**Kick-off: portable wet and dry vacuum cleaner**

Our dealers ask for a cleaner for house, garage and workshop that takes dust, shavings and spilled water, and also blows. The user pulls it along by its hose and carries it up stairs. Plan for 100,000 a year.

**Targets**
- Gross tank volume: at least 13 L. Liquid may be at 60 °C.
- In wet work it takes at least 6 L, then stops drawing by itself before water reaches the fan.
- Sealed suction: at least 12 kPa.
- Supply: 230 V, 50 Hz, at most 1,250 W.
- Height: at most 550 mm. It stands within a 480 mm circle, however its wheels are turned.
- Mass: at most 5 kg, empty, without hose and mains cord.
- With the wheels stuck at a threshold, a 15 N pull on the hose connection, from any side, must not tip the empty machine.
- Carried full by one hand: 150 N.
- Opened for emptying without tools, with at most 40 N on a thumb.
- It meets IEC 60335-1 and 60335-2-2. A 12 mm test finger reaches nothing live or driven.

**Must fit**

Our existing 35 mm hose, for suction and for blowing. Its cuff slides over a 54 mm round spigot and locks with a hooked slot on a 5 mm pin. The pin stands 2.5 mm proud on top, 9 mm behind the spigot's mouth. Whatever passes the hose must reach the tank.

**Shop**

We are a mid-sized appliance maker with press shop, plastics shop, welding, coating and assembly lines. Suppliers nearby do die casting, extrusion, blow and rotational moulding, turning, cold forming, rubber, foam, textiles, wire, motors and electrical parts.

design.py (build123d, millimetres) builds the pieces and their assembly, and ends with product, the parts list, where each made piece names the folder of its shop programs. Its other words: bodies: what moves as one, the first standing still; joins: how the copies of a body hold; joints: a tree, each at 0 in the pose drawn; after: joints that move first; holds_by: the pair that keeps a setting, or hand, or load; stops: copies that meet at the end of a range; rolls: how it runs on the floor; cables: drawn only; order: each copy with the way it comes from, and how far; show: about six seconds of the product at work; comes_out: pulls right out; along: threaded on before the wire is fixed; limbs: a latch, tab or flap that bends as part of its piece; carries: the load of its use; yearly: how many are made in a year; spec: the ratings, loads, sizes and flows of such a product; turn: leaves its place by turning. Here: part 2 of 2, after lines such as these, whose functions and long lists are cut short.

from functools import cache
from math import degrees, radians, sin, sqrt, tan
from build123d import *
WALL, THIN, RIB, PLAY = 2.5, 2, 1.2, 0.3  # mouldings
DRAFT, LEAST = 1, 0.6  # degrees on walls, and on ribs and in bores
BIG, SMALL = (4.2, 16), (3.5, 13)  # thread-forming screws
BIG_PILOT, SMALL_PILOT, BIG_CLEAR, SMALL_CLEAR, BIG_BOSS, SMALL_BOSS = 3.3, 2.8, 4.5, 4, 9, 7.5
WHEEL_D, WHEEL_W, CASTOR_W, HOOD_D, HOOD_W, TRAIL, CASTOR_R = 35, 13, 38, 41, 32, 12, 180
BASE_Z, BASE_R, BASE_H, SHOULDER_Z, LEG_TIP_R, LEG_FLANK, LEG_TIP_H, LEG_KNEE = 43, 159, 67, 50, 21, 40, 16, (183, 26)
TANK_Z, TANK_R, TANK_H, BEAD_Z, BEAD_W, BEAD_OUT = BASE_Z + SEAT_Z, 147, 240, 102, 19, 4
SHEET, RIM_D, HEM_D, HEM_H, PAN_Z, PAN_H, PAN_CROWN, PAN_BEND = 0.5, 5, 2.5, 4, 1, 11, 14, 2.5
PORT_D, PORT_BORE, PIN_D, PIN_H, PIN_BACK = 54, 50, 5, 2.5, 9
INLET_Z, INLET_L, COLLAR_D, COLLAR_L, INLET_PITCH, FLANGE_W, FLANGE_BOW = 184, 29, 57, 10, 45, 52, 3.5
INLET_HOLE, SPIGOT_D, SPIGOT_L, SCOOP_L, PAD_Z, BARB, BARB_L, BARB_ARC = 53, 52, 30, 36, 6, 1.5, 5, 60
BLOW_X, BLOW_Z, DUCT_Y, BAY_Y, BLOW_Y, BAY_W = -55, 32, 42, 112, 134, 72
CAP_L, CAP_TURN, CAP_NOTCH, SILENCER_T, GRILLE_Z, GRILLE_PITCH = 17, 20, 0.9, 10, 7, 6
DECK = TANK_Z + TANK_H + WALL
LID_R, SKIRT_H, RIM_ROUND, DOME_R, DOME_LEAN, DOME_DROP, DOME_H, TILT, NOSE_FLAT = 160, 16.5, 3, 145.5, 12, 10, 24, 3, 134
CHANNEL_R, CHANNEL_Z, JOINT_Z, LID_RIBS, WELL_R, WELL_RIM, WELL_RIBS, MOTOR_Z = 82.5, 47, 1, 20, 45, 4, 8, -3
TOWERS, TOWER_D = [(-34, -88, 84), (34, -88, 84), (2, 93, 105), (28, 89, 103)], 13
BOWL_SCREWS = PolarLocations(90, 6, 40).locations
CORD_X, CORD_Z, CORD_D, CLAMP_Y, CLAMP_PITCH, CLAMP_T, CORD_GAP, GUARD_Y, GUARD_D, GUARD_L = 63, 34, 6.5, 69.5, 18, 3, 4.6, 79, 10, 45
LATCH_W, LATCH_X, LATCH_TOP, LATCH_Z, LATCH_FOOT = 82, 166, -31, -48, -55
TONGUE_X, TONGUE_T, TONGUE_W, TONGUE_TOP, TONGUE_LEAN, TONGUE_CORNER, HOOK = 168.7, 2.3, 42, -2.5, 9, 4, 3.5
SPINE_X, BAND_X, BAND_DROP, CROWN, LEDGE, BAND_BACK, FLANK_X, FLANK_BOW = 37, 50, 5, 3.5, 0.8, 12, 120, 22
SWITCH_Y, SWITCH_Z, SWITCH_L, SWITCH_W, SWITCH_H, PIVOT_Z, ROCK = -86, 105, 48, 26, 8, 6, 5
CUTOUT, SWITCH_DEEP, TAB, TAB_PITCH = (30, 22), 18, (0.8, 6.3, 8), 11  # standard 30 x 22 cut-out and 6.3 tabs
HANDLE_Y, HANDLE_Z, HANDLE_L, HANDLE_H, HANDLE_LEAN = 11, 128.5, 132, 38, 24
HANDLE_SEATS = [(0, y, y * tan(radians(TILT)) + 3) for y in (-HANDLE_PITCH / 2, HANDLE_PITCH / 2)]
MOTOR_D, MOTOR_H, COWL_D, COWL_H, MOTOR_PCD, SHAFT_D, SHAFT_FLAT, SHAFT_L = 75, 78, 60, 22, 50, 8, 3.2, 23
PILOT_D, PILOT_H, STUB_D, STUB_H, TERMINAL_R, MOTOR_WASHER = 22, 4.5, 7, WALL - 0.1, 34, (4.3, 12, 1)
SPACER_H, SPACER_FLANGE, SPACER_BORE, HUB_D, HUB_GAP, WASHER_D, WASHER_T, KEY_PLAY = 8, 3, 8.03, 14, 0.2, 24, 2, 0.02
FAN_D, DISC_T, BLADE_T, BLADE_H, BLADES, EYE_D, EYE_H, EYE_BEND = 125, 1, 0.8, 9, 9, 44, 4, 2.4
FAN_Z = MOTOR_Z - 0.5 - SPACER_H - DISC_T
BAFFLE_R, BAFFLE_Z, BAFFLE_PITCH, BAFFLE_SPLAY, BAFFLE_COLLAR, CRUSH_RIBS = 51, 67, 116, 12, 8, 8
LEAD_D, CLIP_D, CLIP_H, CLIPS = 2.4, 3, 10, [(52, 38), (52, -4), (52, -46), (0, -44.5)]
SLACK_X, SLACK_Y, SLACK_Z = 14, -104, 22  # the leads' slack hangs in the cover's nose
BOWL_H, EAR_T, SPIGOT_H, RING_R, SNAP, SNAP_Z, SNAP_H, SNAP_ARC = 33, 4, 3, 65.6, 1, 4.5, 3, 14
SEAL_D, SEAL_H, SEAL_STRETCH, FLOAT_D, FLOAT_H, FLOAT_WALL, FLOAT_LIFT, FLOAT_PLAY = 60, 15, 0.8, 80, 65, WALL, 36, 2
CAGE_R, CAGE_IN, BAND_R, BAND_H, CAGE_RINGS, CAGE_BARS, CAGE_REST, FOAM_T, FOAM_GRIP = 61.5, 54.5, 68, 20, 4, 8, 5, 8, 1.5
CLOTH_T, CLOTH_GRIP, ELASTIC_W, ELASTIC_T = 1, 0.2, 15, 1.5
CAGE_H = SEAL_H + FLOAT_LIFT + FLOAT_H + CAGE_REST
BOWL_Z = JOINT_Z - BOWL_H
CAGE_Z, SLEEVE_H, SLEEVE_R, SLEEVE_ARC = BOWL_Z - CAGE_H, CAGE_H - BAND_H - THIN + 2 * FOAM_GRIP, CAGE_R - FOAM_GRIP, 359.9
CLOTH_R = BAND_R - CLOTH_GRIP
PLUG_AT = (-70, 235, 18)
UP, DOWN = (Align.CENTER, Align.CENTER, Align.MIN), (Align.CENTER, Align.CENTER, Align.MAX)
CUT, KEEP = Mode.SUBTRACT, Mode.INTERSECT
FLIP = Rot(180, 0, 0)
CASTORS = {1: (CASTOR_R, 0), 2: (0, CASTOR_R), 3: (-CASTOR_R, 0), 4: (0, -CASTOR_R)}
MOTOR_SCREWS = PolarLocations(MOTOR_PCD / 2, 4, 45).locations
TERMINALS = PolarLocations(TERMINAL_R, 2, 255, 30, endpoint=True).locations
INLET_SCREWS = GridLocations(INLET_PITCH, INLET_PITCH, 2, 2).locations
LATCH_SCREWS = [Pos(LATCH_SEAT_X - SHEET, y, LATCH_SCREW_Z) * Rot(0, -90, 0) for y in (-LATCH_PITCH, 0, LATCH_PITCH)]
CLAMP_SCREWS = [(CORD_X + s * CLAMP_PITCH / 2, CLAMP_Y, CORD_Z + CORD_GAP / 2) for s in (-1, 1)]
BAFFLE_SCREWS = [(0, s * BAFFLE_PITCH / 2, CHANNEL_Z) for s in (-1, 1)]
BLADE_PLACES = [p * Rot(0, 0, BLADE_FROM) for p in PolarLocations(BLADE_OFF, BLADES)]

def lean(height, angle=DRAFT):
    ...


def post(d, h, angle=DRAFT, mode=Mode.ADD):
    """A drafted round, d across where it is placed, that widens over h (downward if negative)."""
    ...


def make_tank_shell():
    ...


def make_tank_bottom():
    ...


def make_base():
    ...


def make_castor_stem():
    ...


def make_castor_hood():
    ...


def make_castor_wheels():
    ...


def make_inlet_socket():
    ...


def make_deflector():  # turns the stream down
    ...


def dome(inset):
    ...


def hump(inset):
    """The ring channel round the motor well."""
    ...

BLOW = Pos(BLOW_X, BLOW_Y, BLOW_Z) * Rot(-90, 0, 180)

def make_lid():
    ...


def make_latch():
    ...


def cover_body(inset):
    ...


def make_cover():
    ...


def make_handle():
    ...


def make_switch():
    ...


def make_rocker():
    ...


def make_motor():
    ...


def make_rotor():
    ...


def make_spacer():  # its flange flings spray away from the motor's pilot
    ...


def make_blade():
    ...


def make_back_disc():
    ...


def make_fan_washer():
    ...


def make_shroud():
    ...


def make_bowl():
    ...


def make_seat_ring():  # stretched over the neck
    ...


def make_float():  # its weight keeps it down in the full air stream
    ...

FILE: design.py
def cage_room():
    with BuildPart() as room:
        with BuildSketch(Plane.XZ):
            r, band = BAND_R - WALL, CAGE_H - BAND_H + THIN
            Polygon((0, THIN), (CAGE_IN, THIN), (CAGE_IN + lean(band), band), (r, band), (r + lean(BAND_H), CAGE_H), (0, CAGE_H), align=None)
        revolve()
    return room.part


def cage_slots():
    with BuildPart() as slots, Locations((0, 0, CAGE_H - SNAP_Z + PLAY)):
        Box(3 * CAGE_R, RING_R * radians(SNAP_ARC) + 1, SNAP_H + 1, align=DOWN)
    return slots.part

def make_cage():
    band = CAGE_H - BAND_H
    with BuildPart() as guide:
        with BuildSketch(Plane.XY.offset(1)):
            r, t = FLOAT_D / 2 + FLOAT_PLAY, 1.6
            Polygon((r, -t), (CAGE_IN - 1, -t), (CAGE_R - 0.2, 0.1 - t), (CAGE_R - 0.2, t - 0.1), (CAGE_IN - 1, t), (r, t), align=None)
        extrude(amount=band)
        draft(guide.faces().filter_by(Axis.Z, reverse=True), Plane.XY, 0.52)
        with Locations((FLOAT_D / 2 - 3, 0, 1)):  # the float's rest
            Box(12, THIN, CAGE_REST - 1, align=UP)
    with BuildPart() as cage:
        with BuildSketch(Plane.XZ):
            rim = CAGE_R + THIN  # the foam sleeve is stretched over it
            Polygon((0, 0), (rim, 0), (rim, THIN - 0.4), (CAGE_IN, THIN), (0, THIN), align=None)
            Polygon((0, band - 1), (BAND_R, band), (BAND_R, CAGE_H), (0, CAGE_H), align=None)  # the cloth filter grips this band
            with Locations([(0, band * (k + 1) / (CAGE_RINGS + 1)) for k in range(CAGE_RINGS)]):
                Polygon((0, -2), (CAGE_R, -1), (CAGE_R, 1), (0, 2), align=None)
        revolve()
        add([cage_room(), cage_slots()], mode=CUT)
        with PolarLocations(0, CAGE_BARS):
            add(guide.part)
    return cage.part


def sleeve(r, t, h, arc=SLEEVE_ARC):
    """A strip wrapped round the cage, with its seam at the back."""
    with BuildPart() as strip:
        with BuildSketch(Plane.YZ), Locations((r, 0)):
            Rectangle(t, h, align=Align.MIN)
        revolve(revolution_arc=arc)
    return strip.part


def make_foam_sleeve():  # the wet filter
    return sleeve(SLEEVE_R, FOAM_T, SLEEVE_H)


def make_cloth_filter():  # the dry filter: a bag over the foam, pulled off for wet work
    return sleeve(CLOTH_R, CLOTH_T, CAGE_H)


def make_cloth_bottom():
    with BuildPart() as disc:
        Cylinder(CLOTH_R + CLOTH_T, CLOTH_T, align=DOWN)
    return disc.part


def make_elastic():
    return sleeve(CLOTH_R + CLOTH_T - CLOTH_GRIP, ELASTIC_T, ELASTIC_W, 360)


def baffle_body(inset):
    with BuildPart() as body:
        with BuildSketch():
            with BuildLine():
                back = CenterArc((0, 0), BAFFLE_R + lean(BAFFLE_Z) - inset, 90, 180 - BAFFLE_SPLAY)
                wings = [PolarLine(back @ end, FLANK_X, direction=(back % end) * (2 * end - 1)) for end in (0, 1)]
                Line([wing @ 1 for wing in wings])
            make_face()
        extrude(amount=BAFFLE_Z - inset)
        draft(body.faces().filter_by(Axis.Z, reverse=True), Plane.XY, DRAFT)
        fillet(body.edges().group_by(Axis.Z)[-1], 4 - inset)
    return body.part


def make_baffle():  # its wings reach the dome and the cover, and lead all the warm air to the right-hand vent
    with BuildPart() as baffle:
        add(baffle_body(0))
        with BuildSketch(Plane.XY.offset(CHANNEL_Z)):
            SlotCenterToCenter(BAFFLE_PITCH, 12, rotation=90)
        extrude(amount=WALL)
        add([baffle_body(THIN), hump(0), dome(-PLAY)], mode=CUT)
        add(cover_body(WALL + PLAY), mode=KEEP)
        with Locations((0, 0, BAFFLE_Z)):  # a collar with crush ribs steadies the top of the motor
            post(MOTOR_D + 2 * THIN, -BAFFLE_COLLAR, -DRAFT)
            post(MOTOR_D + 2 * PLAY, -BAFFLE_COLLAR, mode=CUT)
            with PolarLocations((MOTOR_D + RIB) / 2, CRUSH_RIBS, 180 / CRUSH_RIBS):
                post(RIB, -BAFFLE_COLLAR, -2.5)
        with Locations((0, 0, BAFFLE_Z + CLIP_H)), Locations(CLIPS), GridLocations(CLIP_D + LEAD_D, 0, 3, 1):
            post(CLIP_D, -CLIP_H - 1)  # the leads are wedged between these pegs
        with Locations(BAFFLE_SCREWS):
            Hole(SMALL_CLEAR / 2, WALL)
    return baffle.part


def make_cord_clamp():
    with BuildPart() as clamp:
        with BuildSketch():
            SlotCenterToCenter(CLAMP_PITCH, 10)
        extrude(amount=CLAMP_T, taper=DRAFT)
        with GridLocations(CLAMP_PITCH, 0, 2, 1):
            Hole(SMALL_CLEAR / 2)
    return clamp.part


def cap_slot():
    """A bayonet slot; the silencer's spring and the exhaust hold the port's pin in the notch at its end."""
    w, turn = PIN_D + 2 * PLAY, PORT_D / 2 * sin(radians(CAP_TURN))
    with BuildPart() as slot:
        with BuildSketch(Plane.XZ.offset(-PORT_D / 3)), Locations((0, CAP_NOTCH - PIN_BACK)):
            SlotCenterPoint((turn / 2, 0), (0, 0), w)
            SlotCenterPoint((0, -CAP_NOTCH / 2), (0, 0), w)
            with Locations((turn + 0.4, w / 2)):
                Rectangle(w + 1.4, CAP_L, align=(Align.CENTER, Align.MAX))
        extrude(amount=-PORT_D)
    return slot.part


def cap_room():
    with BuildPart() as room, Locations((0, 0, -CAP_L)):
        post(PORT_D + PLAY, CAP_L + GRILLE_Z, -LEAST)
    return room.part


def make_exhaust_cap():
    with BuildPart() as cap:
        with Locations((0, 0, -CAP_L)):
            post(PORT_D + PLAY + 2 * THIN, CAP_L + GRILLE_Z + THIN, -LEAST)
        fillet(cap.edges().sort_by(Axis.Z)[-1], THIN)
        with BuildSketch(Plane.XY.offset(GRILLE_Z)):
            with GridLocations(0, GRILLE_PITCH, 1, 8):
                Rectangle(PORT_D, GRILLE_PITCH - THIN)
            Circle(PORT_BORE / 2 - 1, mode=KEEP)
        extrude(amount=THIN, mode=CUT)
        add([cap_room(), cap_slot()], mode=CUT)
    return cap.part


def make_silencer():
    with BuildPart() as disc:
        Cylinder(PORT_D / 2 + FOAM_GRIP, SILENCER_T, align=UP)
    return disc.part


def make_bend_guard():
    with BuildPart() as guard:
        with Locations((0, 0, -3)):
            Cylinder(GUARD_D / 2, GUARD_L + 3, align=UP)
        with Locations((0, 0, -2.2), (0, 0, 2.2)):
            Cylinder(GUARD_D / 2 + 2, THIN)
        Hole(CORD_D / 2)
    return guard.part


def make_plug():  # CEE 7/17
    with BuildPart() as plug:
        Cone(5, 14, 32, align=UP)
        with Locations((0, 0, 32)):
            Cylinder(18, 18, align=UP)
            with GridLocations(0, 19, 1, 2):
                Cylinder(2.4, 37, align=UP)
    return plug.part


def make_screw(d, length, pointed=True):
    head_d, head_h, point = (1.9 * d, 0.83 * d, 0.8 * d) if pointed else (2 * d, 3.1, 0.5)
    with BuildPart() as screw:
        with BuildSketch(Plane.XZ):
            Polygon((0, -length), (d / 2 - point / 2, -length), (d / 2, point - length), (d / 2, 0), (head_d / 2, 0),
                    (head_d / 2, 0.55 * head_h), (head_d / 3, head_h), (0, head_h), align=None)
        revolve()
        with Locations((0, 0, head_h)), PolarLocations(0, 2, angular_range=180):
            Box(d, d / 5, head_h, mode=CUT)
    return screw.part


def make_washer(bore, d, t):
    with BuildPart() as washer:
        Cylinder(d / 2, t, align=UP)
        Hole(bore / 2)
    return washer.part


def make_nut():
    with BuildPart() as nut:
        with BuildSketch():
            RegularPolygon(6.5, 6, major_radius=False)
        extrude(amount=6.8)
        with Locations((0, 0, 6.8)):
            Cone(6.1, 5.2, 2.4, align=UP)
        Hole(SHAFT_D / 2)
    return nut.part


if __name__ == "__main__":
    head, inlet = Pos(0, 0, DECK), Pos(0, -TANK_R, TANK_Z + INLET_Z) * Rot(90, 0, 0)
    castors = CASTORS.values()
    sides = [head, head * Rot(0, 0, 180)]
    stem, hood, wheels, latch, blade = make_castor_stem(), make_castor_hood(), make_castor_wheels(), make_latch(), make_blade()
    big, small, m4, wide = make_screw(*BIG), make_screw(*SMALL), make_screw(4, 10, pointed=False), make_washer(*MOTOR_WASHER)
    assembly = Compound(children=[
        Pos(0, 0, BASE_Z) * make_base(),  # Base-1
        *[Pos(x, y, BASE_Z) * stem for x, y in castors],  # Castor stem
        *[Pos(x - TRAIL, y, WHEEL_D / 2) * hood for x, y in castors],  # Castor hood
        *[Pos(x - TRAIL, y, WHEEL_D / 2) * wheels for x, y in castors],  # Castor wheels
        Pos(0, 0, TANK_Z) * make_tank_shell(),  # Tank shell-1
        Pos(0, 0, TANK_Z + PAN_Z) * make_tank_bottom(),  # Tank bottom-1
        inlet * make_inlet_socket(),  # Inlet socket-1
        inlet * make_deflector(),  # Deflector-1

        *[inlet * p * Pos(0, 0, -PAD_Z) * FLIP * small for p in INLET_SCREWS],  # Inlet screw
        *[side * latch for side in sides],  # Latch
        *[side * p * small for side in sides for p in LATCH_SCREWS],  # Latch screw
        head * make_lid(),  # Lid-1
        head * Pos(0, 0, MOTOR_Z) * make_motor(),  # Motor-1
        head * Pos(0, 0, MOTOR_Z) * make_rotor(),  # Motor rotor-1
        *[head * p * Pos(0, 0, MOTOR_Z - WALL) * FLIP * wide for p in MOTOR_SCREWS],  # Wide washer
        *[head * p * Pos(0, 0, MOTOR_Z - WALL - MOTOR_WASHER[2]) * FLIP * m4 for p in MOTOR_SCREWS],  # Motor screw

        head * Pos(0, 0, FAN_Z + DISC_T) * make_spacer(),  # Spacer-1
        head * Pos(0, 0, FAN_Z) * make_back_disc(),  # Impeller disc-1
        *[head * Pos(0, 0, FAN_Z - BLADE_H) * p * blade for p in BLADE_PLACES],  # Impeller vane
        head * Pos(0, 0, FAN_Z - BLADE_H) * make_shroud(),  # Impeller shroud-1
        head * Pos(0, 0, FAN_Z - WASHER_T) * make_fan_washer(),  # Washer-1
        head * Pos(0, 0, FAN_Z - WASHER_T) * FLIP * make_nut(),  # Shaft nut-1
        head * Pos(0, 0, BOWL_Z) * make_bowl(),  # Fan bowl-1
        *[head * p * Pos(0, 0, JOINT_Z - EAR_T) * FLIP * big for p in BOWL_SCREWS],  # Bowl screw
        head * Pos(0, 0, BOWL_Z) * make_seat_ring(),  # Seat ring-1
        head * Pos(0, 0, CAGE_Z + CAGE_REST) * make_float(),  # Float-1
        head * Pos(0, 0, CAGE_Z) * make_cage(),  # Cage-1
        head * Pos(0, 0, CAGE_Z + THIN - FOAM_GRIP) * make_foam_sleeve(),  # Foam filter-1
        head * Pos(0, 0, CAGE_Z) * make_cloth_filter(),  # Cloth filter-1
        head * Pos(0, 0, CAGE_Z) * make_cloth_bottom(),  # Cloth filter bottom-1
        head * Pos(0, 0, BOWL_Z - ELASTIC_W - 1) * make_elastic(),  # Elastic-1
        head * make_baffle(),  # Baffle-1
        *[head * Pos(x, y, z + WALL) * small for x, y, z in BAFFLE_SCREWS],  # Baffle screw
        head * Pos(CORD_X, CLAMP_Y, CORD_Z + CORD_GAP / 2) * make_cord_clamp(),  # Cord clamp-1
        *[head * Pos(x, y, z + CLAMP_T) * small for x, y, z in CLAMP_SCREWS],  # Clamp screw
        head * Pos(CORD_X, GUARD_Y, CORD_Z) * Rot(-90, 0, 0) * make_bend_guard(),  # Bend guard-1
        head * make_cover(),  # Cover-1
        *[head * Pos(x, y, z - WALL) * FLIP * big for x, y, z in TOWERS],  # Cover screw
        head * Pos(0, SWITCH_Y, SWITCH_Z) * make_switch(),  # Switch-1
        head * Pos(0, SWITCH_Y, SWITCH_Z + PIVOT_Z) * Rot(0, -ROCK, 0) * make_rocker(),  # Rocker-1
        head * Pos(0, HANDLE_Y, HANDLE_Z) * make_handle(),  # Handle-1
        *[head * Pos(0, HANDLE_Y, HANDLE_Z) * Pos(p) * big for p in HANDLE_SEATS],  # Handle screw
        head * BLOW * Pos(0, 0, GRILLE_Z - SILENCER_T) * make_silencer(),  # Silencer-1
        head * BLOW * make_exhaust_cap(),  # Exhaust cap-1
        Pos(PLUG_AT) * Rot(0, -90, 0) * make_plug(),  # Plug-1
    ])


def copies(name, count):
    return [f"{name}-{k + 1}" for k in range(count)]


def made(folder, material, finish, **more):
    return {"folder": folder, "material": material, "finish": finish, **more}


def put(what, way, travel):
    return {"put": [what] if isinstance(what, str) else what, "from": list(way), "travel": travel}


def lead(colour, *points):
    return {"d": LEAD_D, "finish": f"{colour} plastic", "through": [["head", [x, y, DECK + z], way] for (x, y, z), way in points]}


def pole(colour, s, terminal):
    """One core from the cord to its pole of the switch, and the lead from there to the motor, with sleeved receptacles.
    Both are long enough to be plugged on while the cover is held above the motor."""
    *along, last = [(x + s * (CLIP_D + LEAD_D) / 2, y, BAFFLE_Z + CLIP_H / 2) for x, y in CLIPS]
    right, left = s * LEAD_D + SLACK_X, s * LEAD_D - SLACK_X
    y, z = SWITCH_Y - s * TAB_PITCH / 2, SWITCH_Z - SWITCH_DEEP - TAB[2]
    return [lead(colour, (CORD_END, FRONT), ((CORD_X - 5 + s * LEAD_D, 57, BAFFLE_Z - 7), ABOVE), *[(p, FRONT) for p in along],
                 ((right + 4, -74, BAFFLE_Z - 6), (-1, -1, -1)), ((right, SLACK_Y, SLACK_Z), FRONT), ((right, SLACK_Y - 12, 2 * SLACK_Z), (0, 1, 2)),
                 ((TAB_PITCH / 2, y, z), ABOVE)),
            lead(colour, ((-TAB_PITCH / 2, y, z), BELOW), ((left, SLACK_Y - 12, 2 * SLACK_Z), (0, -1, -2)), ((left, SLACK_Y, SLACK_Z), BACK),
                 ((left, -80, BAFFLE_Z - 16), (0, 1, 1)), (last, BACK), (terminal.position + (0, 0, MOTOR_Z + MOTOR_H + TAB[2]), BACK))]


ABOVE, BELOW, FRONT, BACK, RIGHT, LEFT = (0, 0, 1), (0, 0, -1), (0, -1, 0), (0, 1, 0), (1, 0, 0), (-1, 0, 0)
PALE, GREY, DARK = "#e4e5e7 plastic", "#b4b7bb plastic", "#55585c plastic"
STAINLESS = {"material": "stainless steel 304", "finish": "stainless steel"}
LATCH_OPEN = 11
CORD_END = (CORD_X, CLAMP_Y - 8, CORD_Z)

product = {
    "name": "Wet and dry vacuum cleaner, 15 L",
    "yearly": 100000,
    "pieces": {
        "Base": made("base", "PP", GREY),
        "Tank shell": made("tank_shell", "stainless steel 304", "stainless steel"),  # the welded seam at its back is not drawn
        "Tank bottom": made("tank_bottom", "stainless steel 304", "stainless steel"),
        "Inlet socket": made("inlet_socket", "PP", GREY),
        "Deflector": made("deflector", "PP", GREY),
        "Latch": made("latch", "acetal (POM)", PALE),
        "Lid": made("lid", "PP V0", GREY),
        "Cover": made("cover", "PP V0", PALE),
        "Handle": made("handle", "PP", GREY),
        "Baffle": made("baffle", "PP V0", DARK),
        "Cord clamp": made("cord_clamp", "PA6 V0", PALE),
        "Spacer": made("spacer", "cold-heading steel C10C", "zinc steel"),
        "Washer": made("fan_washer", "aluminium 5052-H32", "aluminium"),
        "Impeller disc": made("impeller_disc", "aluminium 5052-H32", "aluminium"),
        "Impeller vane": made("impeller_vane", "aluminium 5052-H32", "aluminium", set=True),
        "Impeller shroud": made("impeller_shroud", "aluminium 5052-H32", "aluminium"),
        "Fan bowl": made("fan_bowl", "PP", DARK),
        "Seat ring": made("seat_ring", "rubber EPDM", "black rubber"),
        "Float": made("float", "PP", PALE),
        "Cage": made("cage", "PP", DARK),
        "Foam filter": made("foam_filter", "foam", "dark grey foam"),  # both foams are open-cell polyurethane
        "Cloth filter": made("cloth_filter", "fabric", "white fabric"),  # polyester filter fleece; hem and seam allowances are not drawn
        "Cloth filter bottom": made("cloth_bottom", "fabric", "white fabric"),
        "Elastic": {"bought": "woven elastic tape 15 x 1.5, in a ring 340 long unstretched", "material": "rubber", "finish": "black fabric", "grams": 5},
        "Silencer": made("silencer", "foam", "dark grey foam"),
        "Exhaust cap": made("exhaust_cap", "PP", GREY),
        **{f"Castor {part}": {"bought": "twin-wheel swivel castor 35 mm, grip-ring stem 11 x 22, 25 kg", "material": material, "finish": finish, "grams": grams}
           for part, material, finish, grams in (("stem", "steel", "zinc steel", 20), ("hood", "PA6", GREY, 12), ("wheels", "PA6", PALE, 18))},
        # The armature's mass is counted with the motor's frame
        **{part: {"bought": "universal motor 230 V 1100 W 28000 rpm for wet pick-up, double insulated, with shaft seal and 2RS bearing in a closed "
                            "end shield, guarded cooling fan, thermal cut-out, thermal fuse and suppressor",
                  "material": "steel", "finish": "steel", "grams": grams, "threads": threads} for part, grams, threads in (
            ("Motor", 1010, [{"male": False, "d": 4, "pitch": 0.7, "from": p.position - (0, 0, STUB_H), "to": p.position + (0, 0, 10)} for p in MOTOR_SCREWS]),
            ("Motor rotor", 90, [{"male": True, "d": SHAFT_D, "pitch": 1.25, "from": (0, 0, FAN_Z - MOTOR_Z), "to": (0, 0, -SHAFT_L)}]))},
        **{part: {"bought": "snap-in oval rocker switch 250 V 10 A, double-pole on-off, splash-proof", "material": "PA6", "finish": finish, "grams": 6}
           for part, finish in (("Switch", DARK), ("Rocker", GREY))},
        "Plug": {"bought": "mains plug CEE 7/17 250 V 16 A on cord H05VV-F 2 x 0.75", "material": "PVC", "finish": "black plastic", "grams": 45},
        "Bend guard": {"bought": "cord grommet with bend guard, for 6.5 mm cord", "material": "rubber", "finish": "black rubber", "grams": 3},
        "Wide washer": {"bought": "large washer ISO 7093 %g x %g x %g, A2" % MOTOR_WASHER, **STAINLESS, "grams": 1},
        "Motor screw": {"bought": "pan head screw ISO 7045 M4 x 10, A2, with thread-locking patch", **STAINLESS, "grams": 2,
                        "threads": [{"male": True, "d": 4, "pitch": 0.7, "from": (0, 0, 0), "to": (0, 0, -10)}]},
        **{name: {"bought": size, **STAINLESS} for name, size in (
            ("Shaft nut", "ISO7040 M8"),
            *[(f"{use} screw", "TAPPING %gx%g" % BIG) for use in ("Bowl", "Cover", "Handle")],
            *[(f"{use} screw", "TAPPING %gx%g" % SMALL) for use in ("Inlet", "Latch", "Baffle", "Clamp")])},
    },
    "bodies": {
        "tank": ["Base-1", "Tank shell-1"],
        "head": ["Lid-1", "Motor-1", "Fan bowl-1", "Seat ring-1", "Cage-1", "Foam filter-1", "Cloth filter-1", "Cloth filter bottom-1", "Elastic-1",
                 "Baffle-1", "Cord clamp-1", "Bend guard-1", "Cover-1", "Switch-1", "Handle-1", "Silencer-1", "Exhaust cap-1",
                 *copies("Wide washer", 4), *copies("Motor screw", 4), *copies("Bowl screw", 6),
                 *copies("Baffle screw", 2), *copies("Clamp screw", 2), *copies("Cover screw", 4), *copies("Handle screw", 2)],
        "fan": ["Motor rotor-1", "Spacer-1", "Impeller disc-1", "Impeller shroud-1", "Washer-1", "Shaft nut-1", *copies("Impeller vane", BLADES)],
        "float": ["Float-1"],
        "rocker": ["Rocker-1"],
        **{f"{part} {k}": [f"Castor {part}-{k}"] for k in CASTORS for part in ("hood", "wheels")},
    },
    "joins": [
        ["Tank bottom-1", "Tank shell-1", "weld"],  # roller seam weld
        ["Tank shell-1", "Base-1", "snap"],
        *[[stem, "Base-1", "snap"] for stem in copies("Castor stem", 4)],
        *[[vane, disc, "stake"] for vane in copies("Impeller vane", BLADES) for disc in ("Impeller disc-1", "Impeller shroud-1")],
        ["Seat ring-1", "Fan bowl-1", "press"],  # stretched over the neck's bead and drawn unstretched
        ["Cage-1", "Fan bowl-1", "snap"],
        ["Foam filter-1", "Cage-1", "press"],  # stretched on, squeezed between rim and band and drawn at its free size
        ["Cloth filter bottom-1", "Cloth filter-1", "sew"],
        ["Elastic-1", "Cloth filter-1", "sew"],
        ["Cloth filter-1", "Cage-1", "press"],  # by its elastic hem
        ["Switch-1", "Cover-1", "snap"],
        ["Silencer-1", "Exhaust cap-1", "press"],  # cut oversize, its rim squeezed by the port, and drawn at its free size
        ["Exhaust cap-1", "Lid-1", "snap"],  # a bayonet: pushed in, turned and let back into its notch
    ],
    # A tongue bends along its whole length and at its root, until its tip meets the lid's skirt
    "limbs": [{"name": name, "of": copy, "box": [[TONGUE_X - 1, -TONGUE_W, LATCH_Z + WALL], [TONGUE_X + 9, TONGUE_W, 0]],
               "at": [s * (TONGUE_X + 1), 0, DECK + LATCH_Z + WALL], "axis": [0, -s, 0], "range": [0, LATCH_OPEN]}
              for name, copy, s in (("right latch", "Latch-1", 1), ("left latch", "Latch-2", -1))],
    "joints": [
        {"name": "lift", "type": "slide", "on": "tank", "moves": "head", "at": [0, 0, DECK], "axis": ABOVE, "range": [0, 170], "comes_out": True,
         "holds_by": "hand", "after": {"right latch": LATCH_OPEN, "left latch": LATCH_OPEN}},
        {"name": "fan", "type": "hinge", "on": "head", "moves": "fan", "at": [0, 0, DECK + MOTOR_H / 2], "axis": BELOW},
        # The float lies loose between eight ribs and is free to turn; suction draws it on until the seat ring's lip lies flat
        {"name": "float", "type": "slide", "on": "head", "moves": "float", "at": [0, 0, DECK + CAGE_Z + FLOAT_H / 2], "axis": ABOVE,
         "range": [0, FLOAT_LIFT], "holds_by": "load"},
        {"name": "switch", "type": "hinge", "on": "head", "moves": "rocker", "at": [0, SWITCH_Y, DECK + SWITCH_Z + PIVOT_Z], "axis": BACK,
         "range": [0, 2 * ROCK], "holds_by": ["Switch-1", "Rocker-1"]},
        *[{"name": f"swivel {k}", "type": "hinge", "on": "tank", "moves": f"hood {k}", "at": [x, y, WHEEL_D], "axis": ABOVE} for k, (x, y) in CASTORS.items()],
        *[{"name": f"wheel {k}", "type": "hinge", "on": f"hood {k}", "moves": f"wheels {k}", "at": [x - TRAIL, y, WHEEL_D / 2], "axis": BACK}
          for k, (x, y) in CASTORS.items()],
    ],
    "stops": [{"joint": "lift", "at": 0, "between": ["Lid-1", "Tank shell-1"]},
              {"joint": "float", "at": 0, "between": ["Float-1", "Cage-1"]},
              {"joint": "float", "at": FLOAT_LIFT, "between": ["Float-1", "Seat ring-1"]}],
    "rolls": {"along": RIGHT, "wheels": [[f"wheel {k}", f"Castor wheels-{k}"] for k in CASTORS]},
    # Class II: no earth; the supply has a 16 A fuse. The 4 m cord is drawn short and its mass left out
    "cables": [
        {"d": CORD_D, "finish": "black rubber", "through": [
            ["tank", PLUG_AT, RIGHT], ["tank", [0, PLUG_AT[1] - 20, DECK / 2], ABOVE], ["head", [30, LID_R + 10, DECK + 15], (1, -1, 1)],
            ["head", [CORD_X, GUARD_Y + GUARD_L, DECK + CORD_Z], FRONT], ["head", [CORD_X, CORD_END[1], DECK + CORD_Z], FRONT]]},
        *pole("brown", 1, TERMINALS[1]),
        *pole("blue", -1, TERMINALS[0]),
    ],
    "order": [
        {"put": ["Tank shell-1"]},
        put("Tank bottom-1", BELOW, 30),
        put("Inlet socket-1", FRONT, 30),
        put("Deflector-1", BACK, 30),
        put(copies("Inlet screw", 4), BACK, 100),
        put("Latch-1", RIGHT, 20),  # a gauge on the rim sets each hook's height while its screws are tightened
        put("Latch-2", LEFT, 20),
        put(copies("Latch screw", 6)[:3], LEFT, 40),
        put(copies("Latch screw", 6)[3:], RIGHT, 40),
        put("Base-1", BELOW, 40),
        *[put([f"Castor {part}-{k}" for part in ("stem", "hood", "wheels")], BELOW, 30) for k in CASTORS],
        {"group": "impeller", "steps": [{"put": ["Impeller disc-1"]}, put(copies("Impeller vane", BLADES), BELOW, 10),
                                        put("Impeller shroud-1", BELOW, 10)]},  # then staked and balanced
        {"group": "cloth", "steps": [{"put": ["Cloth filter-1"]}, put("Cloth filter bottom-1", BELOW, 10), put("Elastic-1", ABOVE, 20)]},
        {"group": "cover", "steps": [{"put": ["Cover-1"]}, put(["Switch-1", "Rocker-1"], ABOVE, 40), put("Handle-1", ABOVE, 20),
                                     put(copies("Handle screw", 2), ABOVE, 60)]},
        {"group": "cap", "steps": [{"put": ["Exhaust cap-1"]}, put("Silencer-1", FRONT, 30)]},
        {"group": "head", "steps": [
            {"put": ["Lid-1"]},
            put(["Motor-1", "Motor rotor-1"], ABOVE, 130),
            put(copies("Wide washer", 4), BELOW, 40),
            put(copies("Motor screw", 4), BELOW, 40),
            put("Spacer-1", BELOW, 40),
            put("@impeller", BELOW, 40),
            put("Washer-1", BELOW, 40),
            put("Shaft nut-1", BELOW, 40),  # then the whole rotor is run and trimmed to balance grade G6.3 at the back disc's rim
            put("Fan bowl-1", BELOW, 50),
            put(copies("Bowl screw", 6), BELOW, 60),
            put("Baffle-1", ABOVE, 90),
            put(copies("Baffle screw", 2), ABOVE, 70),
            put("Bend guard-1", ABOVE, 80),
            put("Cord clamp-1", ABOVE, 80),
            put(copies("Clamp screw", 2), ABOVE, 80),
            put("@cover", ABOVE, 120),  # the leads are first wedged into their clips and plugged onto the switch, in plain sight
            put(copies("Cover screw", 4), BELOW, 150),
            put("Seat ring-1", BELOW, 20),
            put("Float-1", BELOW, 20),
            put("Cage-1", BELOW, 130),
            put("Foam filter-1", BELOW, 130),
            put("@cloth", BELOW, 130),
            {**put("@cap", BACK, 45), "turn": {"at": [BLOW_X, BLOW_Y, DECK + BLOW_Z], "axis": BACK, "angle": CAP_TURN}}]},
        put("@head", ABOVE, 170),
        put("Plug-1", BACK, 30),  # moulded on the cord, which goes in with its bend guard
    ],
    "show": [
        {"move": {"switch": 2 * ROCK}, "seconds": 0.4},
        {"move": {"fan": 1440, "roll": 120}, "seconds": 1.5, "steady": True},
        {"move": {"fan": 2160, "float": FLOAT_LIFT}, "seconds": 0.7, "steady": True},  # in wet work, about 8 L of water lift the float
        {"move": {"switch": 0, "float": 0}, "seconds": 0.4},
        {"move": {"right latch": LATCH_OPEN, "left latch": LATCH_OPEN}, "seconds": 0.4},
        {"move": {"lift": 170}, "seconds": 1.4},
        {"move": {"lift": 0}, "seconds": 1.1},
        {"move": {"right latch": 0, "left latch": 0}, "seconds": 0.3},
    ],
    "carries": [{"on": ["Tank bottom-1"], "newtons": 150}],
    "spec": {"volts": 230, "watts": 1100, "size": [None, None, 495], "grams": 4200,
             "loads": [{"on": "Handle-1", "newtons": 150, "way": ABOVE}],
             "flows": [{"of": "air", "bar": 0.18, "in": [0, 5 - TANK_R - INLET_L, TANK_Z + INLET_Z], "out": [BLOW_X, BLOW_Y - 5, DECK + BLOW_Z],
                        "open": {"float": 0}, "shut": {"float": FLOAT_LIFT}}]},  # the 0.18 bar is suction
}
